**Kick-off: six-axis arm for exhibition and light handling cells**

Science museums and the cell builders who serve them want a real industrial robot that visitors can watch handling a blunt practice sword. The same arm must later be able to do ordinary light handling. We will build a floor-mounted six-axis robot arm with an air gripper, 1,000 a year. The controller stands in its own cabinet and is not part of this job.

Targets
- Payload: 6 kg at the flange, gripper and sword included.
- Reach: at least 1.2 m from the vertical axis to the wrist, and at least 300° of turn about that axis.
- Speed: at least 150°/s in the three main axes and 330°/s in the wrist.
- Repeatability: ±0.2 mm.
- Mass: at most 180 kg with gripper and sword.
- If power or air fails, the arm keeps its pose and the gripper keeps the sword.
- If control fails, each main axis is stopped mechanically at the end of its travel. About the vertical axis, damage from a full-speed overrun stays with one cheap part that is renewed from outside.
- Worn wiring to the wrist can be renewed without renewing the run from the base.
- Indoors, 5 to 40 °C. No grease may drip on exhibits.

Given interfaces
- Steel floor plate, four M16 threads 30 deep on a 260 mm square.
- Tool flange to ISO 9409-1-31.5-4-M5.
- Two 42-contact size 10B plugs; six 200 V amplifiers, 2,950 W rated in all.
- Air at 6 bar through a 6 mm hose.
- Sword: 0.7 kg, grip Ø22 and 106 mm long between its collars, blade about 730 mm.

Works cost should stay under 9,000 dollars without the controller. We are a general machine works. We can harden gears and grind their bores, but we cannot grind tooth flanks.

The designer's answer:

**What loads the arm**

The hard case is the arm stretched level with 6 kg at the flange. With estimated link masses, J2 then holds 9.81 × (6×1.31 + 2×1.2 + 7×0.95 + 20×0.6 + 19×0.2) = 320 N m. J3 holds 9.81 × (6×0.75 + 2×0.64 + 7×0.39 + 20×0.04) = 91 N m. The sword's centre lies about 0.27 m off the J6 axis, so it loads J6 with 0.71 × 9.81 × 0.27 = 1.9 N m.

**Getting 1.2 m of reach from one slim arm**

1. *Lengths.* J2 stands 160 forward of J1. The upper arm is 560 long, and the forearm 640 with a 130 offset. Reach to the wrist centre is 160 + 560 + √(130² + 640²) = 1,373 mm.

2. *Serial arm, J3 motor on the elbow.* A parallel link would bring the 6.2 kg motor down to the shoulder. That saves J2 only 6.2 × 9.81 × 0.56 = 34 N m, and costs a link and its bearings.

3. *Arm on one side of the shoulder.* The J2 and J3 reducers have their own main bearings, so a forked arm with a second bearing isn't needed. Each motor sits opposite its reducer, on the joint's axis.

4. *Iron below, aluminium above.* The base is grey iron, since it doesn't move. The turret is ductile iron: its J2 stop takes 1,380 / 0.138 = 10 kN at peak torque, and it must not crack in a harder crash. From the upper arm on, the castings are A356. Iron would add an estimated 15 kg in the upper arm and nearly as much in the elbow, which breaks the 180 kg limit.

**Turning 340° with the cables inside**

5. *Hollow J1.* Cables rise through a 40 mm tube on the axis. A motor on that axis would block them, so it stands 84 to the side and drives through an 88:24 spur pair.

6. *Spur gears only on the fast side.* With unground flanks, each gear is cut 0.08 thin, which gives 0.16 mm of play. Ahead of the 32.54:1 reducer this is 0.16 / 66 / 32.54 × 1,373 = 0.10 mm at the wrist. Behind the reducer it would be 3.3 mm. J4 follows the same rule.

**Six drives**

| Axis | Static need, N m | Reducer rated | Drive rated / peak | Axis speed | Motor rpm, used / limit |
|---|---|---|---|---|---|
| J1 | none | 490 | 300 / 900 | 170°/s | 3,380 / 5,000 |
| J2 | 320 | 600 | 460 / 1,380 | 190°/s | 3,830 / 4,000 |
| J3 | 91 | 167 | 167 / 412 | 190°/s | 3,830 / 4,000 |
| J4 | 7 | 39 | 24 / 72 | 370°/s | 5,730 / 6,000 |
| J5 | 7 | 22 | 17 / 43 | 375°/s | 5,000 / 6,000 |
| J6 | 1.9 | 5.4 | 5.4 / 18 | 600°/s | 5,000 / 6,000 |

7. *Bought reducers.* Cycloidal units drive J1 to J3 and strain wave units J4 to J6. The tilting capacity of the units at J1 to J4, and of J6's crossed roller bearing, must be confirmed with the supplier.

8. *Wrist motors crosswise in the forearm.* Two equal 100 W motors drive two shafts on the bend axis by belts of 426 and 570 mm. Motors behind the elbow would need nested shafts through J4's 29 mm bore and more bevel gears. One motor type and one cover mould serve both sides, which helps the cost aim.

**Stopping a runaway**

9. *J1.* A horn on the turret meets a urethane sleeve on a steel pin at ±171°. The horn's sloping flank pushes along a line 208 mm from the axis, so at 900 N m the pin carries 900 / 0.208 = 4.3 kN on a 74 mm lever, or 239 MPa. That is below the 345 MPa yield of S355. A harder overrun bends the pin, and one set screw outside the drum releases it. A stop inside the drum couldn't be reached.

10. *J2 and J3.* Lugs on the upper arm carry urethane pads that meet cast faces just past the travel.

**Wiring that moves**

11. At J1, 960 mm of greased wire hangs free between two clips: a loop of it winds on the base's sheet floor, and the rest rises through the tube. A Ø39 conduit climbs through the upper arm and is clipped once at the middle, so each joint gets a long free length. The wrist harness has its own plug pairs behind the elbow's rear cover.

**Holding the sword**

12. The gripper is closed by a spring and gives 190 N at 6 bar. Its jaws have 90° vees and are 102 long, so they fit between the collars with 4 mm to spare.

**Making it, 1,000 a year**

- Base, ring, turret, upper arm, elbow, gear case, forearm and wrist body: sand cast, then machined on seats, faces and holes. Cores form the long hollows. Dies for pieces this large are hard to repay at this volume.
- Aluminium castings arrive in T6 from the foundry.
- Elbow and fork covers: moulded PC-ABS.
- Lids, floor, brackets, connector plate and wrist motor plates: laser-cut steel, bent where needed.
- J4 motor plate, J6 housing and retainer, tool adapter and jaws: milled aluminium.
- Shafts, sleeves and caps: turned. Spur gears: hobbed and case-hardened, bores ground.
- Bought: motors with brakes and encoders, reducers, bearings, belts, mitre gears, gripper, valve, connectors.

**Assembly and service**

1. Ring, J1 reducer and centre gear go on the base, then the turret, bolted from below.
2. Stop pin, cable tube, guard tube and J1 motor follow, then the J2 reducer and motor from opposite sides.
3. The foot is bolted to a stand that is anchored to the works' floor and has a 290 mm opening below, through which the harness and the Ø282 base floor go in later. The upper arm goes on with its pads, then the elbow with its drives and the wrist harness, then the bare forearm.
4. The wrist is set in the fork; J5 reducer, motors and belts follow.
5. The main harness is threaded in and clipped; the base floor and covers close it.
6. Grease, set encoders, fit the tool, and bolt down. Loose on its foot, the stretched arm would tip: even unloaded, its links pull 320 − 77 = 243 N m about J2, which stands almost over the foot's front edge, and the other 115 kg hold at most 115 × 9.81 × 0.162 = 183 N m. So the stand's bolts are undone only when the folded arm hangs in its slings, and on site it stays in them until the floor bolts are tight. The stand is works equipment and isn't drawn.

For service, belts lie under the fork covers and the conduit's clip behind the arm cover. Grease rooms have ports outside, except J5's, which lies under its fork cover.

**Check against the brief**

- Payload 6 kg: static torque is enough on every axis; the tilting load on the reducers and on J6's bearing is to be confirmed. J5 also lifts about 1 N m of wrist, so its 17 N m allows the load's centre 16 / 58.9 = 0.27 m from its axis, and J6's 5.4 N m allows 92 mm off its own.
- Reach and turn: met, 1,373 mm and 340° against 1,200 mm and 300°.
- Speed: the motors' speed limits allow 170°/s at the slowest main axis (150 asked) and 370°/s in the wrist (330 asked); motor heating in a full-load cycle at 40 °C is to be tested.
- Repeatability: to be tested. J1's spur play alone takes up to 0.10 mm in total at the wrist centre; the reducers' lost motion has to be added to it.
- Mass: not yet shown. The estimate is 163 kg of the 180 allowed; to be summed piece by piece, then weighed.
- Power or air loss: all six motors have brakes and the gripper has a spring. Its force without air must be had from the maker and set against the sword's 1.9 N m; holding to be tested with full load.
- Mechanical stops: provided on J1 to J3. The J1 pin stays elastic at peak torque. Its full-speed stop, estimated within 6°, is to be tested, as are those of J2 and J3 once the force on their pads and lugs is worked out. That only the pin is damaged isn't shown: the shock in the J1 reducer has to be calculated, and the reducer is inspected after such a crash.
- Wrist wiring: met by the plug pairs, though the forearm must come off to reach the clip inside it.
- Grease: the gear rooms are sealed, but the greased wires lie outside them; they need a grease that doesn't bleed at 40 °C, and leakage at 5 and 40 °C is to be tested.
- Interfaces: met, with floor holes on 260 mm, four M5 on 31.5 mm, 38 and 34 of 42 contacts used, and a 6 mm air inlet. The floor bolts enter the plate by 27 mm of its 30. The motors total 2,950 W.
- Cost: not costed; the parts list must be priced against 9,000 dollars before release. Sand castings, shared wrist motors and the shared cover mould serve it.

Open weak spots:
- The conduit bends to an estimated 44 mm radius at J2, so it is a wearing part; its maker must confirm that radius, or the loop be widened.
- J4 twists its wires 190 / 0.555 = 342°/m, so that harness is one too; the twist is to be cleared with the cable maker.
- The gripper's hoses bend too tightly with J5 folded back and J6 far round; programs must avoid that corner until the hoses are rerouted.
- Near J3's lower end the forearm or tool can reach the turret. Controller zones must prevent it, but they fail with the control, so J3's lower stop must be moved to end the travel sooner.
- The upper arm is an open section at its hand window, so the stress there needs calculating and the strain measuring.
- The first elbow castings should be checked for small voids.

design.py (build123d, millimetres) builds the pieces and their assembly, and ends with product, the parts list, where each made piece names the folder of its shop programs. Its other words: bodies: what moves as one, the first standing still; joins: how the copies of a body hold; joints: a tree, each at 0 in the pose drawn; couples: gears, screws, belts and cables; cables: drawn only; order: each copy with the way it comes from, and how far; show: about six seconds of the product at work; stands: false if it is held, hung or bolted down; mounted: what a wall, door or bench holds; part_of: the larger machine; yearly: how many are made in a year; spec: the ratings, loads, sizes and flows of such a product; drives: what moves each axis; tools: tool points with their payload; unit: two parts of one bought reducer or screw; harnesses: wires and cables with their ends, holds and runs, cut to length; tolerances: datums, sizes and fits that matter, by piece. Part 1 of 5:

FILE: design.py
"""Six-axis arm of the 6 kg class, with an air gripper that holds a sword."""
import math
from bisect import bisect
from collections import namedtuple
from functools import cache
from itertools import accumulate

from build123d import *


# ---------------------------------------------------------------- axes
SHOULDER_OUT, SHOULDER_UP, UPPER_ARM, ELBOW_UP, FOREARM, WRIST = 160, 450, 560, 130, 640, 100
POSE = {"J1": -96, "J2": -13, "J3": 13, "J4": 9, "J5": 90, "J6": 15}
TRAVEL = {"J1": (-170, 170), "J2": (-90, 155), "J3": (-85, 180), "J4": (-190, 190), "J5": (-130, 130), "J6": (-400, 400)}

# Frames of the links. In each, -y is forward and x runs along the bending axes.
BOLT_DEPTH = 27  # the floor bolts go so far into the cell's steel floor plate, which isn't drawn; z = 0 is at their tips
BASE = Pos(0, 0, BOLT_DEPTH)
TURRET = BASE * Rot(0, 0, 90 + POSE["J1"])
ARM = TURRET * Pos(0, -SHOULDER_OUT, SHOULDER_UP) * Rot(POSE["J2"], 0, 0)
ELBOW = ARM * Pos(0, 0, UPPER_ARM) * Rot(-POSE["J3"], 0, 0)
ROLL = ELBOW * Pos(0, 0, ELBOW_UP) * Rot(0, POSE["J4"], 0)
FORK = ROLL * Pos(0, -FOREARM, 0)
BEND = FORK * Rot(POSE["J5"], 0, 0)
TWIST = BEND * Rot(0, -POSE["J6"], 0)
TOOL = TWIST * Pos(0, -WRIST, 0) * Rot(90, 0, 0)  # z leaves the flange, y runs along the blade

# ---------------------------------------------------------------- kinds of feature
WAYS = {"+X": (1, 0, 0), "-X": (-1, 0, 0), "+Y": (0, 1, 0), "-Y": (0, -1, 0), "+Z": (0, 0, 1), "-Z": (0, 0, -1)}
ORIGIN = (0, 0, 0)
UP = (Align.CENTER, Align.CENTER, Align.MIN)
DOWN = (Align.CENTER, Align.CENTER, Align.MAX)
PITCH = {3: 0.5, 4: 0.7, 5: 0.8, 6: 1, 8: 1.25, 10: 1.5, 12: 1.75, 16: 2}
CLEARANCE = {3: 3.4, 4: 4.5, 5: 5.5, 6: 6.6, 8: 9, 10: 11, 12: 13.5, 16: 18}
WASHERS = {6: (6.4, 12, 1.6), 8: (8.4, 16, 1.6), 10: (10.5, 20, 2)}  # ISO 7089, 300 HV: bore, outside, thickness
DRAFT, STOCK, LEAD_IN, EDGE = 1.5, 3, 0.5, 0.3
TIGHT = 0.01  # interference of a bearing's pressed ring; half of it (k5) on the thin shafts
SLIDING = 0.01  # play of its other ring
END_FLOAT = 0.04  # left to an input shaft by the choice of its shim
NIP = 0.1  # left under a cap, so that its screws clamp the bearing's ring
PILOT_PLAY = 0.15  # round a reducer, where no gear is aligned by the bore
CORD, GROOVE = 1.5, 1.2  # face O-rings are squeezed by a fifth
SEAL_LEAD = 30  # degrees of a lead-in that an O-ring passes

# "way" is the side from which a feature is open.
Seat = namedtuple("Seat", "way floor d height lead", defaults=(45,))  # an H7 bore, and the angle of its lead-in
Recess = namedtuple("Recess", "way floor d height")  # a round face or a clearance bore
Rim = namedtuple("Rim", "way floor d height outer")  # a round boss, freed as far as the outer diameter
Pocket = namedtuple("Pocket", "way floor length width radius height")  # a flat face or an opening
Drilled = namedtuple("Drilled", "way points d depth head sunk", defaults=(0, 0))  # points: where the screw heads bear
Reamed = namedtuple("Reamed", "way points d depth")
Tapped = namedtuple("Tapped", "way points m depth drilled fine", defaults=(0, 0))
Turned = namedtuple("Turned", "start outside inside grooves", defaults=((), ()))  # steps: (diameter, up to z), and the length of a 15 degree lead-in, negative at the upper end
Gear = namedtuple("Gear", "module teeth start end")
Buffer = namedtuple("Buffer", "width length height pitch")  # a urethane pad bonded on a steel plate; pitch: of its two screws
Clip = namedtuple("Clip", "d width ear screw")  # a cushioned loop clip; ear: from its screw to the middle of the loop


def on(way, point=ORIGIN):
    """A frame at the point whose z looks that way; its x is the next axis."""
    z = Vector(WAYS.get(way, way))
    x = {"X": (0, 1, 0), "Y": (0, 0, 1), "Z": (1, 0, 0)}[way[1]] if way in WAYS else None
    return Plane(origin=point, x_dir=x, z_dir=z).location


def place(frame, *point):
    return tuple(round(v, 4) for v in (frame * Pos(*point)).position)


def toward(frame, way):
    return tuple(round(v, 6) for v in (frame * Pos(WAYS.get(way, way))).position - frame.position)


def spaced(count, first=0):
    return tuple(first + 360 * k / count for k in range(count))


def polar(radius, angle):
    return radius * math.cos(math.radians(angle)), radius * math.sin(math.radians(angle))


def level(angle):
    """The way at this angle from +x toward +y."""
    return toward(Rot(0, 0, angle), "+X")


def bolt_circle(way, centre, pcd, angles):
    return [place(on(way, centre), *polar(pcd / 2, a)) for a in angles]


def corners(way, centre, length, width):
    return [place(on(way, centre), u * length / 2, v * width / 2) for u, v in ((1, 1), (-1, 1), (-1, -1), (1, -1))]


def spots(holes):
    return [on(holes.way, p) for p in holes.points]


def pitch_of(tapped):
    return tapped.fine or PITCH[tapped.m]


def drill_depth(tapped):
    return tapped.drilled or tapped.depth + 3 * pitch_of(tapped)


# In a clip's frame the screw stands on z, the loop lies toward -x, and the bundle runs along y
TRUNK_CLIP, WIRE_CLIP, HOSE_CLIP, CLIP_BAND = Clip(18, 15, 18, 5), Clip(9, 12, 13, 5), Clip(10, 12, 13, 5), 2


def clip_thread(frame, depth=10):
    return Tapped(toward(frame, "+Z"), [place(frame, *ORIGIN)], 5, depth)


# ---------------------------------------------------------------- bought drives
Servo = namedtuple("Servo", "flange flange_t pcd screw spigot spigot_h body body_l brake brake_l encoder encoder_l shaft shaft_l key fins sockets")
J1_MOTOR = Servo(90, 10, 100, 6, 80, 3, 88, 115, 88, 30, 70, 32, 16, 35, 5, 0, (-25, -25))
J2_MOTOR = Servo(164, 10, 145, 8, 110, 4, 128, 105, 78, 22, 74, 30, 22, 45, 6, 40, (-25, -55))
J3_MOTOR = J2_MOTOR._replace(body_l=88, encoder_l=26, sockets=(0, 80))
J4_MOTOR = Servo(40, 5, 46, 3, 30, 2.5, 39, 68, 39, 30, 38, 22, 8, 25, 0, 0, (0, 0))
WRIST_MOTOR = Servo(60, 6, 70, 4, 50, 3, 56, 36, 56, 16, 40, 26, 8, 28, 0, 0, (35, -35))  # flat type
MOTOR_BOLTS = spaced(4, 45)
KEY_LENGTH, KEY_BACK, FLAT = 25, 17, 0.5  # the key's middle from the shaft's end; depth of a set screw's flat
WRIST_SHAFT, WRIST_KEY, WRIST_KEY_LENGTH, WRIST_KEY_FLOOR, WRIST_KEYWAY_TOP = 8, 3, 8, 2.2, 5.4  # the key of a servo's 8 mm shaft; toward +y, from the axis


def motor_seal(motor):
    """Bore and cord of the O-ring under a motor's flange."""
    return motor.spigot + 1, CORD


def motor_seat(axis, way, face, motor):
    """The rebate of that O-ring, and the spigot's bore under it."""
    depth = motor.spigot_h + 1
    return {f"{axis} O-ring rebate": Recess(way, place(on(way, face), 0, 0, -GROOVE), motor.spigot + 4.5, GROOVE),
            f"{axis} motor seat": Seat(way, place(on(way, face), 0, 0, -depth), motor.spigot, depth - GROOVE)}


# Cycloidal reducers: the case's seat is z = 0, the output looks toward +z.
Cycloidal = namedtuple("Cycloidal", "flange flange_t pcd bolts screw body below above output output_z output_pcd output_bolts output_screw bore seal")
J1_REDUCER = Cycloidal(222, 16, 208, spaced(8, 22.5), 8, 190, 30, 40, 176, 46, 158, tuple(a for a in spaced(12) if a != 90), 8, 48, 142)
J2_REDUCER = Cycloidal(204, 14, 186, spaced(16), 8, 166, 26, 26, 150, 33, 116, spaced(8), 10, 38, 95)
J3_REDUCER = Cycloidal(150, 10, 136, spaced(12), 6, 122, 32, 19, 104, 25, 76, spaced(8), 8, 38, 60)
RATIO = {"J1": 32.54, "J2": 121, "J3": 121, "J4": 50, "J5": 80, "J6": 50}
PILOT = 3  # how far an output enters the link that it carries
J1_DRAIN_Z, J1_SEAT_SEAL_Z, J1_SEAT_SEAL = -10, -17.5, (187.5, CORD)  # the grease leaves the case under the discs, between two O-rings
INPUT_GEAR = Turned(-69, [(20, -49), (36, -11)], [(6.6, -45), (22, -11)])  # from the motor's face

# Hollow strain wave unit, size 25: the flange's seat is z = 0, the output looks toward +z
HOLLOW_FLANGE, HOLLOW_FLANGE_T, HOLLOW_PCD, HOLLOW_BODY, HOLLOW_DEPTH = 115, 9, 102, 90, 27.5
HOLLOW_OUTPUT, HOLLOW_OUTPUT_Z, HOLLOW_OUTPUT_PCD, HOLLOW_INPUT_PCD = 76, 21, 57, 35.5
HOLLOW_PILOT, HOLLOW_SEAL = 2, (HOLLOW_BODY + 2, CORD)  # how far the output enters its disc; the O-ring under the flange
HOLLOW_SHAFT = Turned(-33.5, [(42, -28), (35, 22)], [(29, 22)])

# Strain wave cup sets; spline and boss are measured from the wrist centre
Cup = namedtuple("Cup", "od pcd bolts teeth_d spline boss boss_d bore boss_pcd boss_screw hub shaft")
J5_CUP = Cup(60, 54, spaced(8, 22.5), 43.2, (41, 47.5), (19.6, 23.2), 27.2, 11, 19, 5, 18, 8)
J6_CUP = Cup(50, 44, spaced(6, 30), 35.6, (42, 48), (66.5, 63.5), 23, 11, 17, 3, 14.6, 6)
WAVE_HUB, WAVE_WIDTH, WAVE_SCREWS = 5, 5.8, ("+X", "+Y")

# HTD 3M belts, 6 wide, on pulleys of 30 teeth
BELT_PITCH, BELT_WIDTH, PULLEY_TEETH, PULLEY_OD, PULLEY_FLANGE, PULLEY_WIDTH, PULLEY_X = 3, 6, 30, 27.9, 32, 8.4, 54.2
PULLEY_RECESS, PULLEY_KEY_LENGTH = (20, 2.4), 6  # of the wrist's pulleys: one of them reaches over the J5 shaft's seal
MITRE_TEETH, MITRE_BACK, MITRE_SCREW = 20, 20, 16.5  # module 1; from the apex
BEARINGS = {"685": (5, 11, 5), "688": (8, 16, 5), "618/9": (9, 17, 4), "6800": (10, 19, 5), "6805": (25, 37, 7), "6812": (60, 78, 10), "J5": (50, 66, 8), "J6": (25, 41, 8)}

# ---------------------------------------------------------------- base
FOOT, FOOT_T, ANCHORS, DRUM, DECK, BASE_PARTING = 324, 22, 260, 320, 132, 14
BOX_FACE, BOX_WIDTH, BOX_TOP = -236, 220, DECK + STOCK
BASE_DRAFT, BOX_BLEND = 1.2, 40
DECK_T, COLLAR_T, COLLAR_R = 20, 30, 116  # a collar under the deck carries the seat's bore and the reducer's threads
SEAT_DEPTH, SEAT_RELIEF = COLLAR_T + 1, 15  # the relief lets the reducer's lower O-ring pass the drain hole
FLOOR_D, FLOOR_PCD, FLOOR_SUNK, FLOOR_BOLTS = 282, 270, 5, spaced(6)  # the sheet on which the harness's loop slides
BASE_CLIP = Pos(-96, -62, 78) * Rot(0, 0, 53) * Rot(180, 0, 0)
POST_AT, POST_SIZE, POST_SCREWS = Pos(-179, 0, DECK + 1), (32, 36, 55), 18  # carries the J1 zero mark
PANEL_LENGTH, PANEL_WIDTH, PANEL_Z, PANEL_T = 204, 112, 74, 5
SOCKET_Y, SOCKET_Z, SOCKET_SCREWS, SOCKET_CUTOUT = (-62, 2), 67, (32, 83), (35, 60)  # heavy-duty size 10B
AIR_INLET = (BOX_FACE - PANEL_T, 58, 84)
PANEL_EARTH, EARTH_LUG = (BOX_FACE, 58, 44), 1  # behind the plate, and the room for a ring terminal under its head
FOOT_EARTH = (-98, -149, FOOT_T - 2)
RING_BAND, RING_TOP, RING_FLAT, RING_BORE, RING_PCD = 152, 170, 298, 230, 252
RING_BOLTS, RING_GRIP, RING_DOWEL = spaced(6), 10, (12, 24)
LEDGE_R, LEDGE_Z = 137, 150  # the ring's screws lie under the turret
RING_DOWELS = bolt_circle("+Z", (0, 0, DECK), RING_PCD, (250, 290))
# A horn on the turret meets the urethane sleeve of the J1 stop pin 1 degree past the travel. The pin bears the drive's peak torque;
# in an overrun at full speed it bends, stops the arm within 6 degrees, and is then renewed from outside
J1_STOP, STOP_R, STOP_ANGLE = TRAVEL["J1"][1] + 1, 220, 60
STOP_AT = Rot(0, 0, STOP_ANGLE) * Pos(STOP_R, 0)
STOP_BOSS, STOP_SOCKET, STOP_DEPTH, STOP_SCREW_Z, STOP_SLEEVE = 57, 24, 70, 92, (20, 40, 28)
HORN_Z, HORN_T, HORN_REACH, HORN_TAPER = 192, 28, 228, 10
STOP_PIN = Turned(DECK - STOP_DEPTH, [(STOP_SOCKET - 0.1, HORN_Z), (STOP_SLEEVE[0] + 0.5, HORN_Z + STOP_SLEEVE[2], -2)])  # the sleeve is stretched over its end


PANEL_SCREWS = [(y, z) for y in (-95, 95) for z in (PANEL_Z - 46, PANEL_Z, PANEL_Z + 46)]
BASE_CUTS = {
    "foot threads": Tapped(WAYS["+Z"], [(x, s * y, FOOT_T) for x, y in ((152, 76), (-76, 152)) for s in (-1, 1)], 8, FOOT_T + 2 * STOCK),  # hold the casting on the mill
    "earth face": Drilled("+Z", [FOOT_EARTH], 0, 0, 18, 3),  # left bare
    "earth thread": Tapped("+Z", [FOOT_EARTH], 8, 14, 16.5),
    "sole": Pocket("-Z", ORIGIN, FOOT + 30, FOOT + 30, 40, STOCK),
    "datum edge": Pocket("-Z", (FOOT / 2 + 10, 0, FOOT_T + 1), 22, 110, 10.5, FOOT_T + 1),
    "floor recess": Recess("-Z", (0, 0, FLOOR_SUNK), FLOOR_D + 2, FLOOR_SUNK),
    "floor threads": Tapped("-Z", bolt_circle("-Z", (0, 0, FLOOR_SUNK), FLOOR_PCD, FLOOR_BOLTS), 4, 10),
    "clip thread": clip_thread(BASE_CLIP),
    "deck": Recess("+Z", (0, 0, DECK), DRUM + 3, STOCK),
    "seat relief": Recess("+Z", (0, 0, DECK - SEAT_RELIEF), J1_REDUCER.body + PILOT_PLAY + 2 * LEAD_IN, SEAT_RELIEF),
    "reducer seat": Seat("+Z", (0, 0, DECK - SEAT_DEPTH), J1_REDUCER.body + PILOT_PLAY, SEAT_DEPTH - SEAT_RELIEF, SEAL_LEAD),
    "reducer threads": Tapped("+Z", bolt_circle("+Z", (0, 0, DECK), J1_REDUCER.pcd, J1_REDUCER.bolts), 8, 22, COLLAR_T + 1),
    "ring threads": Tapped("+Z", bolt_circle("+Z", (0, 0, DECK), RING_PCD, RING_BOLTS), 6, 12),
    "ring dowels": Reamed("+Z", RING_DOWELS, RING_DOWEL[0], 13),
    "J1 grease drain": Tapped(WAYS["-Y"], [(0, 1 - DRUM / 2, DECK + J1_DRAIN_Z)], 10, 11, 66, 1),
    "anchor holes": Drilled("+Z", corners("+Z", (0, 0, FOOT_T - 2), ANCHORS, ANCHORS), CLEARANCE[16], FOOT_T - 2, 34, 3),
    "post seat": Pocket("+Z", place(POST_AT, 0, 0, 0), 44, 46, 10.5, 2),
    "post threads": Tapped("+Z", bolt_circle("+Z", place(POST_AT, 0, 0, 0), POST_SCREWS, (90, 270)), 6, 11.5),
    "stop face": Recess("+Z", place(STOP_AT, 0, 0, DECK), STOP_BOSS + 8, STOCK),
    "stop socket": Reamed("+Z", [place(STOP_AT, 0, 0, DECK)], STOP_SOCKET, STOP_DEPTH),
    "stop thread": Tapped(toward(STOP_AT, "+X"), [place(STOP_AT, STOP_BOSS / 2, 0, STOP_SCREW_Z)], 8, 20),
    "box thread": Tapped("+Z", [(-195, 88, BOX_TOP)], 5, 7.5, 9),
    "panel face": Pocket("-X", (BOX_FACE, 0, PANEL_Z + 4), BOX_WIDTH + 30, 160, 25, 5),
    "panel threads": Tapped("-X", [(BOX_FACE, y, z) for y, z in PANEL_SCREWS], 5, 11),
}
POST_CUTS = {"screw holes": Drilled("+Z", bolt_circle("+Z", (0, 0, 11), POST_SCREWS, (90, 270)), CLEARANCE[6], 11, 11, POST_SIZE[2] - 11)}
RING_CUTS = {
    "underside": Recess("-Z", (0, 0, DECK), DRUM + 10, STOCK),
    "band": Rim("-Z", (0, 0, RING_BAND + 1), DRUM, RING_BAND + 1 - DECK, DRUM + 8),
    "top": Recess("+Z", (0, 0, RING_TOP), DRUM, STOCK),
    "screw holes": Drilled("+Z", bolt_circle("+Z", (0, 0, DECK + RING_GRIP), RING_PCD, RING_BOLTS), CLEARANCE[6], RING_GRIP, 11, LEDGE_Z + 1 - DECK - RING_GRIP),
    "dowels": Reamed("-Z", RING_DOWELS, RING_DOWEL[0], 13),
    "row of threads": Tapped("+Z", bolt_circle("+Z", (0, 0, RING_TOP), 286, spaced(24)), 6, 10),
}

# ---------------------------------------------------------------- turret
TURRET_SEAT = DECK + J1_REDUCER.output_z
TURRET_SOLE, TURRET_FLOOR, TURRET_PAD, TURRET_WALL = TURRET_SEAT - PILOT, 190, 228, 9
# height, radius of the drum, reach of the shield, fullness under the cheek
TURRET_ROWS = [(172, 138, 138, 2), (207, 139, 141, 2), (242, 140, 153, 2.2), (277, 141, 178, 2.8), (312, 142, 210, 3.8),
               (347, 143, 240, 4.8), (382, 144, 260, 5.5), (417, 145, 268, 5.9), (452, 146, 274, 6)]
SCOOP = [(-17, 510), (-13, 474), (2, 442), (26, 412), (52, 387), (78, 368), (108, 346), (150, 308)]  # the shield's rim round the motor
CHEEK_FACE, CHEEK_WALL, CHEEK_STEP, CHEEK_R, COLLAR_OUT, J2_SEAT, J2_MOTOR_FACE = -84, 12, -45, 120, 110, -62, -13
# lugs on the cheek: angle forward from the top, start and length along the axis, width, radius, draft
CHEEK_LUGS = [(0, -83, 16, 28, 152, 2), (0, -70, 23, 36, 127, 4), (0, -50, 31, 26, 114, 4), (43, -56, 35, 18, 128, 6), (106, -47, 24, 20, 120, 15)]
WINDOW, WINDOW_X, WINDOW_Z = 50, 10, 219
CELL_BOX_Y, CELL_BOX_LENGTH, CELL_BOX_FACE, CELL_BOX_TOP, CELL_BOX_KNEE, CELL_BOX_SLANT, CELL_BOX_ANGLE = 4, 132, -197, 300, 266, 62, 24
CELL_BOX_SLOPE = Pos(CELL_BOX_FACE, CELL_BOX_Y, CELL_BOX_KNEE) * Rot(0, -CELL_BOX_ANGLE, 0)
SLOPE_WAY = place(Rot(0, -CELL_BOX_ANGLE, 0), -1, 0, 0)
LID_T, LID_SCREW_Y, LID_SCREW_UP, LID_SCREW_DOWN = 2, 56, 18, 42
BOARD_LENGTH, BOARD_WIDTH, BOARD_T, BOARD_HOLE, BOARD_HOLES, BOARD_AT = 86, 58, 1.6, 3.2, (76, 36), (-148, CELL_BOX_Y, 258)
HOOD, HOOD_WAY, HOOD_R = (-96, -107, 324), level(135), 30  # where the conduit leaves the turret; it sets off rearward, so that its loop stays wide over all of J2
BACK_ROOM_X, BACK_ROOM_WIDTH = -121, 26  # the cored hollow behind the battery box and in the hood's bracket
CONDUIT, GLAND_THREAD, GLAND_D, GLAND_LENGTH = 39, 36, 46, 20
J1_GEAR, J1_PINION = Gear(1.5, 88, 191, 203), Gear(1.5, 24, 190, 204)
J1_OFFSET = J1_GEAR.module * (J1_GEAR.teeth + J1_PINION.teeth) / 2
J1_BEARINGS_Z, J1_GEAR_PCD, J1_TUBE_PCD = (148, 205), 82, 61
CENTRE_SHIM = (72, 77.8, 0.5)  # its thickness is chosen to leave the end float
J1_SEAT_DEPTH = BEARINGS["6812"][2] + CENTRE_SHIM[2] + END_FLOAT
J1_INPUT = Turned(148, [(60 + TIGHT, 158), (66, 160), (80, 179), (96, J1_GEAR.start), (66, 205), (60 + TIGHT, 215)], [(52, 215)])
J1_GEAR_BLANK = Turned(J1_GEAR.start, [(135, J1_GEAR.end)], [(66, J1_GEAR.end)])
J1_GEAR_CUTS = {"screw holes": Drilled("+Z", bolt_circle("+Z", (0, 0, 197.5), J1_GEAR_PCD, spaced(6)), CLEARANCE[5], 6.5, 10, 5.5)}
J1_PINION_BLANK = Turned(J1_PINION.start, [(39, J1_PINION.end), (30, 224)], [(J1_MOTOR.shaft, 224)])
END_WASHER = (CLEARANCE[6], 24, 4)  # holds the pinion on the motor's shaft
J1_TUBE = Turned(98, [(72, 102), (47.95, TURRET_PAD), (47.5, 246)], [(40, 246)], [(44.8, 120, 122.7), (44.8, 220, 222.7)])
J1_GUARD, J1_GUARD_SCREW = (48, 58, 170), 10  # stands on that tube's end, round the loose wires: bore, outside, length
J1_GUARD_THREAD = Tapped(WAYS["+X"], [(J1_GUARD[1] / 2, 0, J1_GUARD_SCREW)], 4, 7)
J1_TUBE_CUTS = {"screw holes": Drilled("-Z", bolt_circle("-Z", (0, 0, J1_TUBE.start), J1_TUBE_PCD, spaced(4, 45)), CLEARANCE[4], 4)}
TURRET_CLIP = on("+Y", (-TRUNK_CLIP.ear, -TRUNK_CLIP.d / 2 - CLIP_BAND, 435)) * Rot(0, 0, -90)  # holds the harness on the J1 axis
# Each stop lug of the upper arm has a buffer on either flank, which meets a cast face just past the travel
J2_BUFFER, J3_BUFFER, BUFFER_PLATE, STOP_LUG = Buffer(30, 46, 8, 28), Buffer(22, 44, 8, 28), 2, 28
BUFFER_BUSH, BUFFER_BUSH_LENGTH = 9, 12  # the front one of J2 has a closed face and two tapped bushes, which take the screws of the rear one
BUFFER_THREADS = Tapped("-Z", bolt_circle("-Z", (0, 0, -BUFFER_BUSH_LENGTH), J2_BUFFER.pitch, spaced(2)), 5, 9)
J2_STOPS, J3_STOPS = (TRAVEL["J2"][0] - 1.5, TRAVEL["J2"][1] + 1.5), (TRAVEL["J3"][0] - 1, TRAVEL["J3"][1] + 1)
J2_STOP_FACE, J3_STOP_FACE, J3_STOP_R = -112, -80, 100
PAD_SOLE, PAD_TOP, PAD_END, PAD_SIDES = 192, 224, 168, (-72, 66)  # the lifting pad on the motor side
LIFTING_THREADS = [(146, 26, 300), (-98, 88, 293)]  # take M12 eye bolts; a third sling goes through the window


def shoulder(x):
    return (x, -SHOULDER_OUT, SHOULDER_UP)


def buffer_face(buffer, angle, radius):
    """(y, z) from a joint's axis on a buffer's face, when the arm points at this angle from +y; a negative radius takes the trailing flank."""
    (y, z), (u, v) = polar(abs(radius), angle), polar(STOP_LUG / 2 + buffer.height, angle + math.copysign(90, radius))
    return y + u, z + v


TURRET_CUTS = {
    "sole": Recess("-Z", (0, 0, TURRET_SOLE), 290, STOCK),
    "J1 output seat": Seat("-Z", (0, 0, TURRET_SEAT), J1_REDUCER.output, PILOT),
    "gear room": Recess("-Z", (0, 0, J1_BEARINGS_Z[1]), 140, J1_BEARINGS_Z[1] - TURRET_SEAT),
    "gear bearing seat": Seat("-Z", (0, 0, J1_BEARINGS_Z[1] + J1_SEAT_DEPTH), 78 + SLIDING, J1_SEAT_DEPTH),
    "bearing relief": Recess("-Z", (0, 0, J1_BEARINGS_Z[1] + 11.5), 72, 1.5),
    "tube seat": Seat("-Z", (0, 0, TURRET_PAD + 4), 48, TURRET_PAD + 4 - J1_BEARINGS_Z[1] - 11.5, SEAL_LEAD),
    "J1 output threads": Tapped("-Z", bolt_circle("+Z", (0, 0, TURRET_SEAT), J1_REDUCER.output_pcd, J1_REDUCER.output_bolts), 8, 17),
    "fixture holes": Drilled("-Z", bolt_circle("+Z", (0, 0, TURRET_SOLE), 238, (-78, -52, -26, 45)), 6.6, TURRET_FLOOR - TURRET_SOLE),
    "J1 motor pad": Pocket("+Z", (0, J1_OFFSET + 4, TURRET_PAD), 104, 112, 10, STOCK),
    **motor_seat("J1", "+Z", (0, J1_OFFSET, TURRET_PAD), J1_MOTOR),
    "pinion room": Recess("+Z", (0, J1_OFFSET, 181.5), 44, TURRET_PAD - 4 - 181.5),
    "J1 motor threads": Tapped("+Z", bolt_circle("+Z", (0, J1_OFFSET, TURRET_PAD), J1_MOTOR.pcd, MOTOR_BOLTS), 6, 12),
    "gate pad": Pocket("-X", (CHEEK_STEP + 1, -SHOULDER_OUT - CHEEK_R - 9, SHOULDER_UP), 22, 70, 10.5, 41),
    "J2 flange room": Recess("-X", shoulder(J2_SEAT), J2_REDUCER.flange + 2, J2_SEAT - CHEEK_FACE),
    "J2 reducer seat": Seat("-X", shoulder(J2_SEAT + 29), J2_REDUCER.body, 29),
    "J2 reducer threads": Tapped("-X", bolt_circle("-X", shoulder(J2_SEAT), J2_REDUCER.pcd, J2_REDUCER.bolts), 8, 14),
    "gland thread": Tapped(HOOD_WAY, [HOOD], GLAND_THREAD, 14, 18, 1.5),
    "lid face": Pocket("-X", (CELL_BOX_FACE, CELL_BOX_Y, CELL_BOX_KNEE + 15), CELL_BOX_LENGTH + 30, 60, 25, STOCK),
    "board bosses": Drilled("-X", corners("-X", BOARD_AT, *BOARD_HOLES), 0, 0, 14, STOCK),
    "board threads": Tapped("-X", corners("-X", BOARD_AT, *BOARD_HOLES), 3, 8),
    "upper lid threads": Tapped("-X", [(CELL_BOX_FACE, CELL_BOX_Y + s * LID_SCREW_Y, CELL_BOX_KNEE + LID_SCREW_UP) for s in (-1, 1)], 5, 10),
    "lower lid threads": Tapped(SLOPE_WAY, [place(CELL_BOX_SLOPE, 0, s * LID_SCREW_Y, -LID_SCREW_DOWN) for s in (-1, 1)], 5, 10),
    "J2 motor face": Recess("+X", shoulder(J2_MOTOR_FACE), J2_MOTOR.flange + 6, STOCK),
    **motor_seat("J2", "+X", shoulder(J2_MOTOR_FACE), J2_MOTOR),
    "J2 motor threads": Tapped("+X", bolt_circle("+X", shoulder(J2_MOTOR_FACE), J2_MOTOR.pcd, MOTOR_BOLTS), 8, 12.5, 15),
    "clip thread": clip_thread(TURRET_CLIP),
    "J1 grease port": Tapped(WAYS["+Z"], [(52, -30, TURRET_PAD)], 10, 10, 26, 1),
    "lifting threads": Tapped(WAYS["+Z"], LIFTING_THREADS, 12, 24),
    "J2 grease port": Tapped(WAYS["+Z"], [(-33, -SHOULDER_OUT, SHOULDER_UP + 114)], 10, 10, 86, 1),  # opens behind the reducer
}

# ---------------------------------------------------------------- upper arm
# along the arm, outer and inner face, half the depth, fullness
ARM_ROWS = [(-45, -130, -98, 62, 5), (-15, -139, -97, 78, 5), (12, -149, -97, 80, 5), (42, -164, -98, 77, 5), (75, -183, -103, 71, 6),
            (105, -190, -121, 66, 6), (150, -191, -124, 62, 6), (260, -191, -124, 57, 6), (370, -191, -123, 54, 6), (420, -190, -113, 53, 6),
            (462, -170, -101, 53, 6), (500, -132, -86, 54, 5), (540, -107, -76, 55, 5), (575, -97, -77, 50, 5)]
ARM_WALL, ARM_ROOM_FULLNESS = 9, 5  # the hollow is rounder than the skin, so that the wall doesn't thin at the corners
J2_HUB, J2_HUB_OUT, J3_HUB, J3_HUB_OUT = 172, -133, 124, -98
J3_SEAT, J3_MOTOR_FACE, ELBOW_FACE = -48, 8, -66
J2_OUTPUT, J3_OUTPUT = J2_SEAT - J2_REDUCER.output_z, J3_SEAT - J3_REDUCER.output_z
ARM_COVER_FACE, ARM_COVER_Z, ARM_COVER_LENGTH, ARM_COVER_WIDTH = -192, 260, 290, 88
ARM_COVER_SCREWS = [(y, ARM_COVER_Z + z) for y in (-30, 30) for z in (-130, -68, 68, 130)]
CLIP_Z, CLIP_FACE, CLIP_EAR = 260, -139, 30  # one clip holds the conduit at the middle of the arm, and leaves each joint half of it to bend
CLIP_PAD_Y, CLIP_PAD_SIZE = 19, (66, 22, 6)  # runs into the rear wall, and keeps the clip's thread blind: middle; length, width, corner
MOUTH_FLOOR = -137
CONDUIT_X = MOUTH_FLOOR - CONDUIT / 2 - CLIP_BAND
ARM_MOUTHS = [(108, -1, 104), (412, 1, 86)]  # where the conduit comes out on the arm's outer side: place, way, width
ARM_MOUTH_CORNER = 20  # radius of a mouth's floor and of the ends of its lip
ARM_WINDOW = (74, 110, 36)  # under the cover, to reach the clip: width, length, radius of its round ends
BUFFER_SEATS = {axis: [on(way, (x, s * STOP_LUG / 2, z)) for way, s in (("-Y", -1), ("+Y", 1))] for axis, x, z in (("J2", -105.5, 151), ("J3", -80.5, 457))}
ARM_CUTS = {
    "J2 hub face": Recess("+X", (J2_OUTPUT + PILOT, 0, 0), J2_HUB + 20, 5),
    "J2 output seat": Seat("+X", (J2_OUTPUT, 0, 0), J2_REDUCER.output + PILOT_PLAY, PILOT),
    "J3 hub face": Recess("+X", (J3_OUTPUT + PILOT, 0, UPPER_ARM), J3_HUB + 20, 5),
    "J3 output seat": Seat("+X", (J3_OUTPUT, 0, UPPER_ARM), J3_REDUCER.output + PILOT_PLAY, PILOT),
    "J2 screw holes": Drilled("-X", bolt_circle("-X", (J2_OUTPUT - 23, 0, 0), J2_REDUCER.output_pcd, J2_REDUCER.output_bolts), CLEARANCE[10], 23, 21, 64),
    "J3 screw holes": Drilled("-X", bolt_circle("-X", (J3_OUTPUT - 16, 0, UPPER_ARM), J3_REDUCER.output_pcd, J3_REDUCER.output_bolts), CLEARANCE[8], 16, 17, 36),
    "J2 drain face": Drilled("-X", [(J2_HUB_OUT, 0, 0)], 0, 0, 18, 16),
    "J3 drain face": Drilled("-X", [(J3_HUB_OUT, 0, UPPER_ARM)], 0, 0, 18, 8),
    "J2 grease drain": Tapped("-X", [(J2_HUB_OUT, 0, 0)], 10, 10, 40, 1),
    "J3 grease drain": Tapped("-X", [(J3_HUB_OUT, 0, UPPER_ARM)], 10, 10, 27, 1),
    "cover face": Pocket("-X", (ARM_COVER_FACE, 0, ARM_COVER_Z), ARM_COVER_WIDTH + 24, ARM_COVER_LENGTH + 24, 25, 4),
    "cover threads": Tapped("-X", [(ARM_COVER_FACE, y, z) for y, z in ARM_COVER_SCREWS], 4, 14),
    "clip thread": Tapped("-X", [(CLIP_FACE, CLIP_EAR, CLIP_Z)], 6, 9.5, 11),
    "buffer holes": Drilled(WAYS["-Y"], [place(BUFFER_SEATS["J2"][0], s * J2_BUFFER.pitch / 2, 0, 0) for s in (-1, 1)], BUFFER_BUSH + 0.5, STOP_LUG),
    "buffer threads": Tapped(WAYS["-Y"], [place(BUFFER_SEATS["J3"][0], s * J3_BUFFER.pitch / 2, 0, 0) for s in (-1, 1)], 5, STOP_LUG + 2),
    "spare thread": Tapped(WAYS["-Y"], [(-135, -53.5, 457)], 5, 10),  # for the clip of a tool's line
}

# ---------------------------------------------------------------- elbow
ELBOW_PARTING, ELBOW_WALL, ELBOW_DRUM, ELBOW_FRONT, ELBOW_REAR = -20, 7, 176, -168, 55
ELBOW_SIDES, ELBOW_SOLE, ELBOW_TOP = (-52, 70), 62, 204  # the flat faces of the block
# the swelling round the J4 motor: along the forearm, underside and top, arm side and motor side, fullness on the motor side
ELBOW_ROWS = [(-162, 88, 174, -40, 66, 3), (-138, 78, 184, -40, 83, 3), (-105, 74, 188, -40, 91, 3), (-20, 72, 192, -44, 98, 3.5), (57, 70, 194, -47, 108, 5)]
SIDE_BOX_FRONT, SIDE_BOX_Z, SIDE_BOX_CROWN, SIDE_BOX_CORNER, SIDE_BOX_SLOPE = -203, (82, 180), -139, -123, 4
SIDE_BOX_BACK, SIDE_BOX_SWEEP = -150, 30  # its back wall leaves the lid here, and runs rearward at this angle
SIDE_BOX_FACE, SIDE_LID, SIDE_LID_T, SIDE_LID_SCREWS = -146, 46, 3, (36, 36)
SIDE_LID_AT, SIGNAL_SOCKET = (SIDE_BOX_FACE, -173, 106), (-140, -172, 149)
ELBOW_GLAND, ELBOW_GLAND_ANGLE = (-84, -84, 142), 215  # behind the box; the conduit sets off forward, so that its loop stays wide over all of J3
ELBOW_GLAND_AT = Pos(ELBOW_GLAND) * Rot(0, 0, ELBOW_GLAND_ANGLE) * on("+X")
REAR_COVER_AT, REAR_COVER_SCREWS = (29, ELBOW_REAR, 132), (76, 116)
REAR_COVER_ROWS = [(0, 120, 154, 34), (24, 118, 152, 33), (38, 96, 130, 24)]  # height, across, along, corner
COVER_WALL, COVER_BLEND, WELL_FLOOR = 2, 5, 3
VALVE_AT, VALVE_SIZE, VALVE_EARS = (-42, -126, 200), (70, 50, 104), 62
LEAD_CLIP, LEAD_CLIP_EAR, LEAD_NOTCH = (88, ELBOW_REAR, 144), 12, 14  # where the J3 motor's leads leave the housing
ELBOW_CLIP = on("+Y", (40, ELBOW_REAR, 84)) * Rot(0, 0, 180)  # ends the loop of the forearm's harness, under the rear cover
NOSE_PAD, NOSE_PAD_SIZE = (-9, ELBOW_FRONT + STOCK, 194), (14, 38)
NOSE_CLIP = Pos(NOSE_PAD) * Pos(-2, 0, NOSE_PAD_SIZE[0] / 2) * Rot(DRAFT, 0, 0) * Pos(0, -43, 0)
J4_SEAT, NOSE_END, NOSE, NOSE_ROOT = -220, -250, 128, 134
CASE_PCD, CASE_BOLTS, CASE_GRIP = 107, (-15, 15, 75, 105, 165, 195), 28  # the gear case's screws lie sunk under the J4 reducer's flange
CASE_DOWEL = (30, 50)  # beside and above the axis, and opposite
J4_GEAR, J4_PINION = Gear(0.8, 65, 175, 183), Gear(0.8, 35, 175, 183)  # forward from J3; the pinion comes out with its motor
J4_OFFSET = J4_GEAR.module * (J4_GEAR.teeth + J4_PINION.teeth) / 2
J4_PLATE_T, J4_PLATE_SIZE, J4_PLATE_MIDDLE, J4_PLATE_CORNER, J4_PLATE_CHAMFER, GASKET_T = 10, (70, 96), 13, 8, 13, 0.5
J4_GEAR_ROOM, J4_PINION_ROOM = 57, 32
J4_PLATE_SCREWS = [(u, v) for u in (-29, 29) for v in (-26, 46)]
J4_PLATE_DOWELS, SMALL_DOWEL = [(-29, 28), (29, 28)], (5, 10)  # fix the centre distance and centre the lip seal
J4_GASKET_AT = on("+Y", (0, ELBOW_FRONT, ELBOW_UP))
J4_PLATE_AT = J4_GASKET_AT * Pos(0, 0, GASKET_T)


def roll_axis(y):
    return (0, y, ELBOW_UP)


J3_PORT_WAY = (0, *(round(v, 4) for v in polar(1, 205)))
ELBOW_CUTS = {
    "J3 flange room": Recess("-X", (J3_SEAT, 0, 0), J3_REDUCER.flange + 2, J3_SEAT - ELBOW_FACE),
    "J3 reducer seat": Seat("-X", (J3_SEAT + 34, 0, 0), J3_REDUCER.body, 34),
    "J3 reducer threads": Tapped("-X", bolt_circle("-X", (J3_SEAT, 0, 0), J3_REDUCER.pcd, J3_REDUCER.bolts), 6, 17),
    "lid face": Pocket("-X", SIDE_LID_AT, SIDE_LID + 30, SIDE_LID + 30, 25, STOCK),
    "lid threads": Tapped("-X", corners("-X", SIDE_LID_AT, *SIDE_LID_SCREWS), 4, 9),
    "socket face": Drilled("-X", [SIGNAL_SOCKET], 0, 0, 24, STOCK),
    "socket thread": Tapped("-X", [SIGNAL_SOCKET], 16, 14, 18, 1.5),
    "gland thread": Tapped(level(ELBOW_GLAND_ANGLE), [place(ELBOW_GLAND_AT, 0, 0, 0.5)], GLAND_THREAD, 18, 21, 1.5),
    "J3 motor face": Recess("+X", (J3_MOTOR_FACE, 0, 0), J3_MOTOR.flange + 4, STOCK),
    **motor_seat("J3", "+X", (J3_MOTOR_FACE, 0, 0), J3_MOTOR),
    "J3 motor threads": Tapped("+X", bolt_circle("+X", (J3_MOTOR_FACE, 0, 0), J3_MOTOR.pcd, MOTOR_BOLTS), 8, 18),
    "front face": Pocket("-Y", (30, ELBOW_FRONT, ELBOW_UP + 2), 190, 130, 25, STOCK),
    "gear case face": Recess("-Y", roll_axis(ELBOW_FRONT), NOSE_ROOT + 2, STOCK),
    "gear case threads": Tapped("-Y", bolt_circle("-Y", roll_axis(ELBOW_FRONT), CASE_PCD, CASE_BOLTS), 5, 14),
    "gear case dowels": Reamed("-Y", [(s * CASE_DOWEL[0], ELBOW_FRONT, ELBOW_UP + s * CASE_DOWEL[1]) for s in (1, -1)], 6, 9),
    "rear face": Pocket("+Y", place(Pos(REAR_COVER_AT), 0, 0, 4), 136, 210, 25, STOCK),
    "gate pad": Pocket("+Y", (ELBOW_PARTING, ELBOW_DRUM / 2 - 1.5, 0), 60, 150, 25, 8),
    "cover threads": Tapped("+Y", corners("+Y", REAR_COVER_AT, *REAR_COVER_SCREWS), 4, 11),
    "valve pad": Pocket("+Z", place(Pos(VALVE_AT), 0, -8, 0), 84, 100, 10, 5),
    "valve threads": Tapped("+Z", bolt_circle("+Z", VALVE_AT, VALVE_EARS, (90, 270)), 4, 12),
    "air way": Drilled("+Z", [VALVE_AT], 16, 14),
    "clip threads": Tapped("+Y", [LEAD_CLIP, place(ELBOW_CLIP, *ORIGIN)], 5, 10),
    "box drain": Drilled(WAYS["-Z"], [(-116, -190, SIDE_BOX_Z[0] - 1)], 5, 12),
    "spare thread": Tapped(level(-25), [(83, -138, 118)], 4, 4, 5.2),  # for the clip of a tool's line
}
GEAR_CASE_CUTS = {
    "rear face": Pocket("+Y", (3, ELBOW_FRONT, ELBOW_UP), 160, 166, 25, STOCK),
    "gear room": Recess("+Y", roll_axis(J4_SEAT + 28), J4_GEAR_ROOM, ELBOW_FRONT - J4_SEAT - 28),
    "pinion room": Recess("+Y", (J4_OFFSET, -J4_PINION.end - 2, ELBOW_UP), J4_PINION_ROOM, J4_PINION.end + 2 + ELBOW_FRONT),
    "plate threads": Tapped("+Y", [place(J4_GASKET_AT, u, v) for u, v in J4_PLATE_SCREWS], 4, 12),
    "plate dowels": Reamed("+Y", [place(J4_GASKET_AT, u, v) for u, v in J4_PLATE_DOWELS], SMALL_DOWEL[0], 6),
    "grease vent": Tapped(WAYS["+Z"], [(0, ELBOW_FRONT - 8, NOSE_PAD[2] + NOSE_PAD_SIZE[0] / 2)], 10, 11, 46, 1),
    "grease port": Tapped(WAYS["-Z"], [(0, ELBOW_FRONT - 8, ELBOW_UP - NOSE_ROOT / 2)], 10, 11, 42, 1),
    "dowels": Reamed("+Y", ELBOW_CUTS["gear case dowels"].points, 6, 9),
    "clip thread": clip_thread(NOSE_CLIP),
    "lug thread": Tapped("-Y", [(NOSE / 2 + 1.5, NOSE_END, ELBOW_UP)], 4, 8),
    "nose face": Recess("-Y", roll_axis(NOSE_END), NOSE + 24, STOCK),
    "flange room": Recess("-Y", roll_axis(J4_SEAT), HOLLOW_FLANGE + 2, J4_SEAT - NOSE_END),
    "reducer seat": Seat("-Y", roll_axis(J4_SEAT + 29), HOLLOW_BODY, 29),
    "reducer threads": Tapped("-Y", bolt_circle("-Y", roll_axis(J4_SEAT), HOLLOW_PCD, spaced(12)), 4, 13),
    "screw holes": Drilled("+Y", ELBOW_CUTS["gear case threads"].points, CLEARANCE[5], CASE_GRIP),
    "screw seats": Drilled("-Y", bolt_circle("-Y", roll_axis(ELBOW_FRONT - CASE_GRIP), CASE_PCD, CASE_BOLTS), 0, 0, 9.5, ELBOW_FRONT - CASE_GRIP - J4_SEAT),
}
J4_PLATE_CUTS = {
    "seal seat": Seat("+Z", (0, 0, J4_PLATE_T - 7), 35, 7),
    "tube way": Recess("+Z", (0, 0, -0.5), 27, J4_PLATE_T - 6.5),
    "motor seat": Seat("+Z", (0, J4_OFFSET, -0.5), J4_MOTOR.spigot, J4_PLATE_T + 0.5 - GROOVE),
    "O-ring rebate": motor_seat("J4", "+Z", (0, J4_OFFSET, J4_PLATE_T), J4_MOTOR)["J4 O-ring rebate"],
    "dowels": Reamed("+Z", [(u, v, J4_PLATE_T) for u, v in J4_PLATE_DOWELS], SMALL_DOWEL[0], J4_PLATE_T + 1),
    "motor threads": Tapped("+Z", bolt_circle("+Z", (0, J4_OFFSET, J4_PLATE_T), J4_MOTOR.pcd, MOTOR_BOLTS), 3, J4_PLATE_T + 1),
    "screw holes": Drilled("+Z", [(u, v, J4_PLATE_T) for u, v in J4_PLATE_SCREWS], CLEARANCE[4], J4_PLATE_T),
}
J4_INPUT_END, J4_OUTPUT = HOLLOW_SHAFT.start - J4_SEAT, HOLLOW_OUTPUT_Z - J4_SEAT
J4_GEAR_BLANK = Turned(J4_GEAR.start, [(53.6, J4_GEAR.end), (45.5, J4_INPUT_END + 3)], [(29, J4_INPUT_END), (42, J4_INPUT_END + 3)])

J4_GEAR_CUTS = {"screw holes": Drilled("-Z", bolt_circle("-Z", (0, 0, J4_GEAR.start), HOLLOW_INPUT_PCD, spaced(6)), CLEARANCE[3], J4_INPUT_END - J4_GEAR.start)}
J4_PINION_BLANK = Turned(166, [(18, J4_PINION.start), (29.6, J4_PINION.end)], [(J4_MOTOR.shaft, J4_PINION.end)])
J4_MOTOR_FACE, J4_PINION_SCREW, J4_PINION_KEY = -ELBOW_FRONT - GASKET_T - J4_PLATE_T, 170, 177
J4_PINION_CUTS = {"set screw thread": Tapped(WAYS["+X"], [(9, 0, J4_PINION_SCREW)], 3, 6.5, 8)}
ROOT = J4_OUTPUT + 12  # the face that carries the forearm
J4_DISC = Turned(J4_OUTPUT - HOLLOW_PILOT, [(114, ROOT), (69.97, ROOT + PILOT)], [(HOLLOW_OUTPUT, J4_OUTPUT), (38, J4_OUTPUT + 2), (26, ROOT + PILOT)])
J4_TUBE = Turned(154, [(25, J4_OUTPUT + 2, 3), (26.04, ROOT + PILOT)], [(21, ROOT + PILOT)])  # pressed into the disc
ROOT_PCD, ROOT_BOLTS = 102, (-15, 0, 15, 165, 180, 195)  # a long driver passes over and under the fork
DISC_BRACKET = Rot(0, 0, 90) * Pos(11, 0, ROOT + PILOT)
BRACKET_WIDTH, BRACKET_FOOT, BRACKET_LEG, BRACKET_T, BRACKET_HOLES = 22, 18, 70, 3, ((12, -6), (12, 6))
BRACKET_TAB = (WIRE_CLIP.ear + 8, 16)  # beside the leg's end, so that the clip's loop lies on the axis
BRACKET_CLIP = on("-X", (0, WIRE_CLIP.ear, BRACKET_LEG - BRACKET_TAB[1] / 2))
BRACKET_CUTS = {"screw holes": Drilled("+Z", [(*at, BRACKET_T) for at in BRACKET_HOLES], CLEARANCE[4], BRACKET_T), "clip thread": clip_thread(BRACKET_CLIP, BRACKET_T + 2)}
J4_DISC_CUTS = {
    "screw holes": Drilled("+Z", bolt_circle("+Z", (0, 0, J4_OUTPUT + 10), HOLLOW_OUTPUT_PCD, spaced(12)), CLEARANCE[4], 10, 7.5, 5),
    "forearm threads": Tapped("+Z", bolt_circle("+Z", (0, 0, ROOT), ROOT_PCD, ROOT_BOLTS), 6, 16),
    "dowel": Reamed("+Z", bolt_circle("+Z", (0, 0, ROOT), ROOT_PCD, (90,)), 6, 9),
    "bracket threads": Tapped("+Z", [place(DISC_BRACKET, *at) for at in BRACKET_HOLES], 4, 8),
}

# ---------------------------------------------------------------- forearm: from the wrist centre, y toward the elbow
FORK_R, FORK_SIDE, FORK_GAP, FORK_THROAT, FORK_END = 42, 47, 57, 112, 312
FORK_ROOT, ROOT_T = FOREARM - ROOT, 10
PLATE_FACE, PLATE_T, PLATE_SIZE, PLATE_SCREWS = 35, 4, (97, 62), (82, 48)
MOTOR_Y = {"-X": 168, "+X": 240}  # J5 and J6 motors, for belts of 426 and 570
BAY_Y, BAY_LENGTH, BAY_WIDTH = 204, 174, 67
FORK_COVER_ROWS = [(0, 0), (8, 0.4), (19, 10)]  # height, step in from the outline
FORK_COVER_SCREWS = [(y, s * z) for y, z in ((56, 25), (106, 25), (298, 14)) for s in (-1, 1)]
J5_CAP_PCD, J5_CAP_BOLTS, SUPPORT_PCD, CAP_TOP, J5_BEARING_X = 72, spaced(8), 56, 50.5, 32.5
FOREARM_CLIPS = {name: (-38, y, FORK_R + 1) for name, y in (("rear", 250), ("front", 130))}  # hold the gripper's hoses on the casting, clear of the cover
FOREARM_CUTS = {
    "root face": Recess("+Y", (0, FORK_ROOT, 0), 124, 5),
    "root seat": Seat("+Y", (0, FORK_ROOT - 7, 0), 70, 7),
    "root holes": Drilled("+Y", bolt_circle("+Y", (0, FORK_ROOT, 0), ROOT_PCD, ROOT_BOLTS), CLEARANCE[6], ROOT_T + 3),
    "root dowel": Reamed("+Y", bolt_circle("-Y", (0, FORK_ROOT, 0), ROOT_PCD, (90,)), 6, 14),
    "gap": Pocket("+Z", (0, (FORK_THROAT - 60) / 2, -45), FORK_GAP, FORK_THROAT + 60, 12, 90),
    "upper screw face": Pocket("+Z", (0, FORK_ROOT - ROOT_T - 11, 41), 100, 22, 10, 17),
    "lower screw face": Pocket("-Z", (0, FORK_ROOT - ROOT_T - 11, -41), 100, 22, 10, 17),
    **{f"{name} clip face": Pocket("+Z", (-FORK_SIDE / 2, y, z), FORK_SIDE + 12, 32, 9, STOCK + 1) for name, (_, y, z) in FOREARM_CLIPS.items()},
    "clip threads": Tapped("+Z", list(FOREARM_CLIPS.values()), 5, 11.5, 13),
}
for _side, _s, _other, _name in (("-X", -1, "+X", "J5"), ("+X", 1, "-X", "J6")):
    FOREARM_CUTS |= {
        f"{_name} cover face": Pocket(_side, (_s * FORK_SIDE, 142, 0), 400, 110, 25, STOCK),
        f"{_name} motor bay": Pocket(_side, (_s * PLATE_FACE, BAY_Y, 0), BAY_LENGTH, BAY_WIDTH, 7, FORK_SIDE - PLATE_FACE),
        f"{_name} motor window": Pocket(_side, (_s * 26, MOTOR_Y[_side], 0), 68, 62, 7, PLATE_FACE - 26),
        f"{_name} side encoder window": Recess(_side, (_s * 26, MOTOR_Y[_other], 0), 52, PLATE_FACE - 26),
        f"{_name} plate threads": Tapped(_side, corners(_side, (_s * PLATE_FACE, MOTOR_Y[_side], 0), *PLATE_SCREWS), 4, 10),
        f"{_name} cover threads": Tapped(_side, [(_s * FORK_SIDE, y, z) for y, z in FORK_COVER_SCREWS], 4, 9),
    }
FOREARM_CUTS |= {
    "J5 bearing seat": Seat("-X", (-J5_BEARING_X, 0, 0), 66, FORK_SIDE - J5_BEARING_X, SEAL_LEAD),
    "earth thread": Tapped("-X", [(-PLATE_FACE, 282, -20)], 4, 9),
    "J5 hub way": Recess("-X", (-25, 0, 0), 61, J5_BEARING_X - 25),
    "J5 cap threads": Tapped("-X", bolt_circle("-X", (-FORK_SIDE, 0, 0), J5_CAP_PCD, J5_CAP_BOLTS), 3, 8),
    "support seat": Seat("+X", (25, 0, 0), 48, FORK_SIDE - 25),
    "support threads": Tapped("+X", bolt_circle("+X", (FORK_SIDE, 0, 0), SUPPORT_PCD, spaced(4, 45)), 3, 8),
    "lug threads": Tapped(WAYS["-Y"], [(-39, -50, z) for z in (-7, 9)], 4, 8, 10),
    "mark threads": Tapped(WAYS["-Y"], [(41, -FORK_R, 10), (34, -FORK_R, -7)], 3, 6),
    "spare threads": Tapped(WAYS["-Z"], [(41, y, -FORK_R - 0.5) for y in (85, 185)], 4, 5, 6.5),  # for the clips of a tool's lines
}

# ---------------------------------------------------------------- wrist: z is measured from the wrist centre
BARREL, WRIST_SIDE, WRIST_FACE, J6_SQUARE, J6_CORNER, J6_SCREWS = 62, 27.5, 46, 60, 5, 45
J6_BEARING_Z, J6_HOUSING_END, RETAINER_END = 69.5, 77.5, 86
RETAINER_FACE = J6_HOUSING_END - 2  # the bearing's ring centres the retainer and its seal
J6_HOUSING_FACE = RETAINER_FACE - NIP
HUB_PCD, HUB_BOLTS, SLEEVE_PCD, SLEEVE_FLANGE = 36, (-125, -102, -60, -20, 20, 60, 102, 125), 38, 30  # clear of the grease port
PILOT_BEARING_X, J5_COLLAR_END, CAP_BEARING_X, CROSS_BEARING_X, CAP_BOSS = 17, 47.7, 48, 44, 53.8
# A lip seal keeps each belt dry. It runs on a hardened and ground track, a step above the keyways that pass through it.
SHAFT_SEAL, SEAL_TRACK, J5_SEAL_X, CROSS_SEAL_X = (9, 13, 3), 8.98, 52.4, 40.5
# Fresh grease passes each strain wave set's teeth, and drives the old out through drillings on its far side.
GREASE_WAY, J5_OUTLET_R, J5_OUTLET_X, J6_OUTLET_R, J6_OUTLET_Y, WRIST_WAIST = 4, 19.5, -8, 16, -26, 51
J5_SHIM = (9.1, 11.5, 0.3)  # between the shaft's collar and its outer bearing; its thickness is chosen to leave the end float
J5_HUB = Turned(13, [(49.98, WRIST_SIDE + 0.2), (54, J5_BEARING_X), (50 + TIGHT, 40.5)],
                [(9, PILOT_BEARING_X), (J5_CUP.bore - TIGHT, J5_CUP.boss[0]), (45, 40.5)])
J5_HUB_CUTS = {
    "screw holes": Drilled("+Z", bolt_circle("+Z", (0, 0, 16.2), HUB_PCD, HUB_BOLTS), CLEARANCE[3], 3.2, 6, 3.4),
    "cup threads": Tapped("+Z", bolt_circle("+Z", (0, 0, J5_CUP.boss[0]), J5_CUP.boss_pcd, spaced(6)), J5_CUP.boss_screw, 8.5),
    "grease way": Drilled("+Z", [(J5_OUTLET_R, 0, J5_CUP.boss[0])], GREASE_WAY, J5_CUP.boss[0] - J5_HUB.start),
}
CLAMP_RING = Turned(J5_CUP.boss[1], [(27, 25.2)], [(10, 25.2)])
CLAMP_RING_CUTS = {"screw holes": Drilled("+Z", bolt_circle("+Z", (0, 0, 25.2), J5_CUP.boss_pcd, spaced(6)), CLEARANCE[J5_CUP.boss_screw], 2)}
J5_CAP = Turned(40.5, [(65.95, FORK_SIDE + NIP), (78, CAP_TOP), (47, CAP_BOSS), (19, 56.2)],
                [(J5_CUP.od, J5_CUP.spline[1]), (44, CAP_BEARING_X), (17 + SLIDING, 52), (SHAFT_SEAL[1], J5_SEAL_X + SHAFT_SEAL[2]), (11, 56.2)], [(63.6, 43, 45.1)])
J5_CAP_CUTS = {
    "screw holes": Drilled("+Z", bolt_circle("+Z", (0, 0, CAP_TOP), J5_CAP_PCD, J5_CAP_BOLTS), CLEARANCE[3], CAP_TOP - FORK_SIDE),
    "spline holes": Drilled("+Z", bolt_circle("+Z", (0, 0, CAP_TOP), J5_CUP.pcd, J5_CUP.bolts), CLEARANCE[3], CAP_TOP - J5_CUP.spline[1]),
    "grease port": Tapped("+Z", [(-19, 0, CAP_BOSS)], 5, 7.5),
}
SHAFT_END, PULLEY_MIDDLE, MITRE_KEY = PULLEY_X + PULLEY_WIDTH + 0.6, PULLEY_X + PULLEY_WIDTH / 2, 15
PULLEY_SEAT = PULLEY_X + PULLEY_RECESS[1]
PULLEY_KEY = PULLEY_SEAT + PULLEY_KEY_LENGTH / 2 + 0.2


def shaft_flat(d, z, way="+X"):
    return Pocket(way, place(on(way, (0, 0, z)), 0, 0, d / 2 - FLAT), *((12, 3.6) if way == "+X" else (3.6, 12)), 1.5, FLAT)


def hub_seat(name, z, key_z=None, length=WRIST_KEY_LENGTH):
    """A key carries the hub's torque, and a set screw on a flat keeps it in its place."""
    keyway = Pocket("+Y", (0, WRIST_KEY_FLOOR, key_z or z), length, WRIST_KEY, WRIST_KEY / 2, WRIST_SHAFT / 2 - WRIST_KEY_FLOOR + EDGE)
    return {f"{name} flat": shaft_flat(WRIST_SHAFT, z), f"{name} keyway": keyway}


def wave_seat(cup):
    return {f"wave generator flat {n}": shaft_flat(cup.shaft, cup.spline[0] - WAVE_HUB / 2, way) for n, way in enumerate(WAVE_SCREWS, 1)}


J5_SHAFT = Turned(PILOT_BEARING_X, [(5 - SLIDING, PILOT_BEARING_X + BEARINGS["685"][2] + END_FLOAT), (6.8, 23), (8, J5_CUP.spline[0] + WAVE_WIDTH),
                                    (11.4, J5_COLLAR_END), (9 + TIGHT / 2, 52), (SEAL_TRACK, PULLEY_SEAT, -2.3), (WRIST_SHAFT, SHAFT_END)])
PULLEY_CUTS = hub_seat("pulley", PULLEY_KEY, length=PULLEY_KEY_LENGTH)
J5_SHAFT_CUTS = wave_seat(J5_CUP) | PULLEY_CUTS
J5_CAP_SEAL, SLEEVE_SEAL = (63.5, CORD), (23.5, CORD)
SLEEVE = Turned(21, [(25.98, 25), (46, SLEEVE_FLANGE), (28, 34), (25 - SLIDING, 41), (24.6, 49)],
                [(16 + SLIDING, 26), (13.6, 28), (11, CROSS_SEAL_X), (SHAFT_SEAL[1], CROSS_SEAL_X + SHAFT_SEAL[2]), (16, CROSS_BEARING_X), (19 + SLIDING, 49)], [(23.6, 22, 24.1)])
SLEEVE_CUTS = {"screw holes": Drilled("+Z", bolt_circle("+Z", (0, 0, SLEEVE_FLANGE), SLEEVE_PCD, spaced(4, 45)), CLEARANCE[3], 5)}
SUPPORT_SHIM = (31, 36.8, 0.3)  # its thickness is chosen to take the wrist's end play out
SUPPORT_CAP = Turned(34, [(47.98, FORK_SIDE), (64, CAP_TOP)], [(37 - TIGHT, 41 + SUPPORT_SHIM[2]), (33.5, 43), (25.4, CAP_TOP)])
SUPPORT_CAP_CUTS = {"screw holes": Drilled("+Z", bolt_circle("+Z", (0, 0, CAP_TOP), SUPPORT_PCD, spaced(4, 45)), CLEARANCE[3], CAP_TOP - FORK_SIDE)}
CROSS_SHAFT = Turned(8.5, [(WRIST_SHAFT - SLIDING, SLEEVE.start), (8 + TIGHT / 2, 27), (SEAL_TRACK, CROSS_BEARING_X, 2), (10 + TIGHT / 2, 49), (12.4, PULLEY_SEAT), (WRIST_SHAFT, SHAFT_END)])
CROSS_SHAFT_CUTS = hub_seat("gear", MITRE_SCREW, MITRE_KEY) | PULLEY_CUTS
CARTRIDGE = Turned(21, [(22.98, 38), (49.9, J6_CUP.spline[0])], [(16 + SLIDING, 26), (13.6, 31), (16 + SLIDING, 36), (18, 41), (38, J6_CUP.spline[0])])
CARTRIDGE_CUTS = {
    "screw holes": Drilled("+Z", bolt_circle("+Z", (0, 0, J6_CUP.spline[0]), J6_CUP.pcd, J6_CUP.bolts), CLEARANCE[3], 4),
    "grease ways": Drilled("+Z", bolt_circle("+Z", (0, 0, 41), 2 * J6_OUTLET_R, spaced(6)), GREASE_WAY, 3),  # one meets the outlet, however the cartridge is turned
}
J6_SHAFT = Turned(8.5, [(8 + TIGHT / 2, 36), (10.4, J6_CUP.spline[0] - WAVE_HUB), (6, 48)])
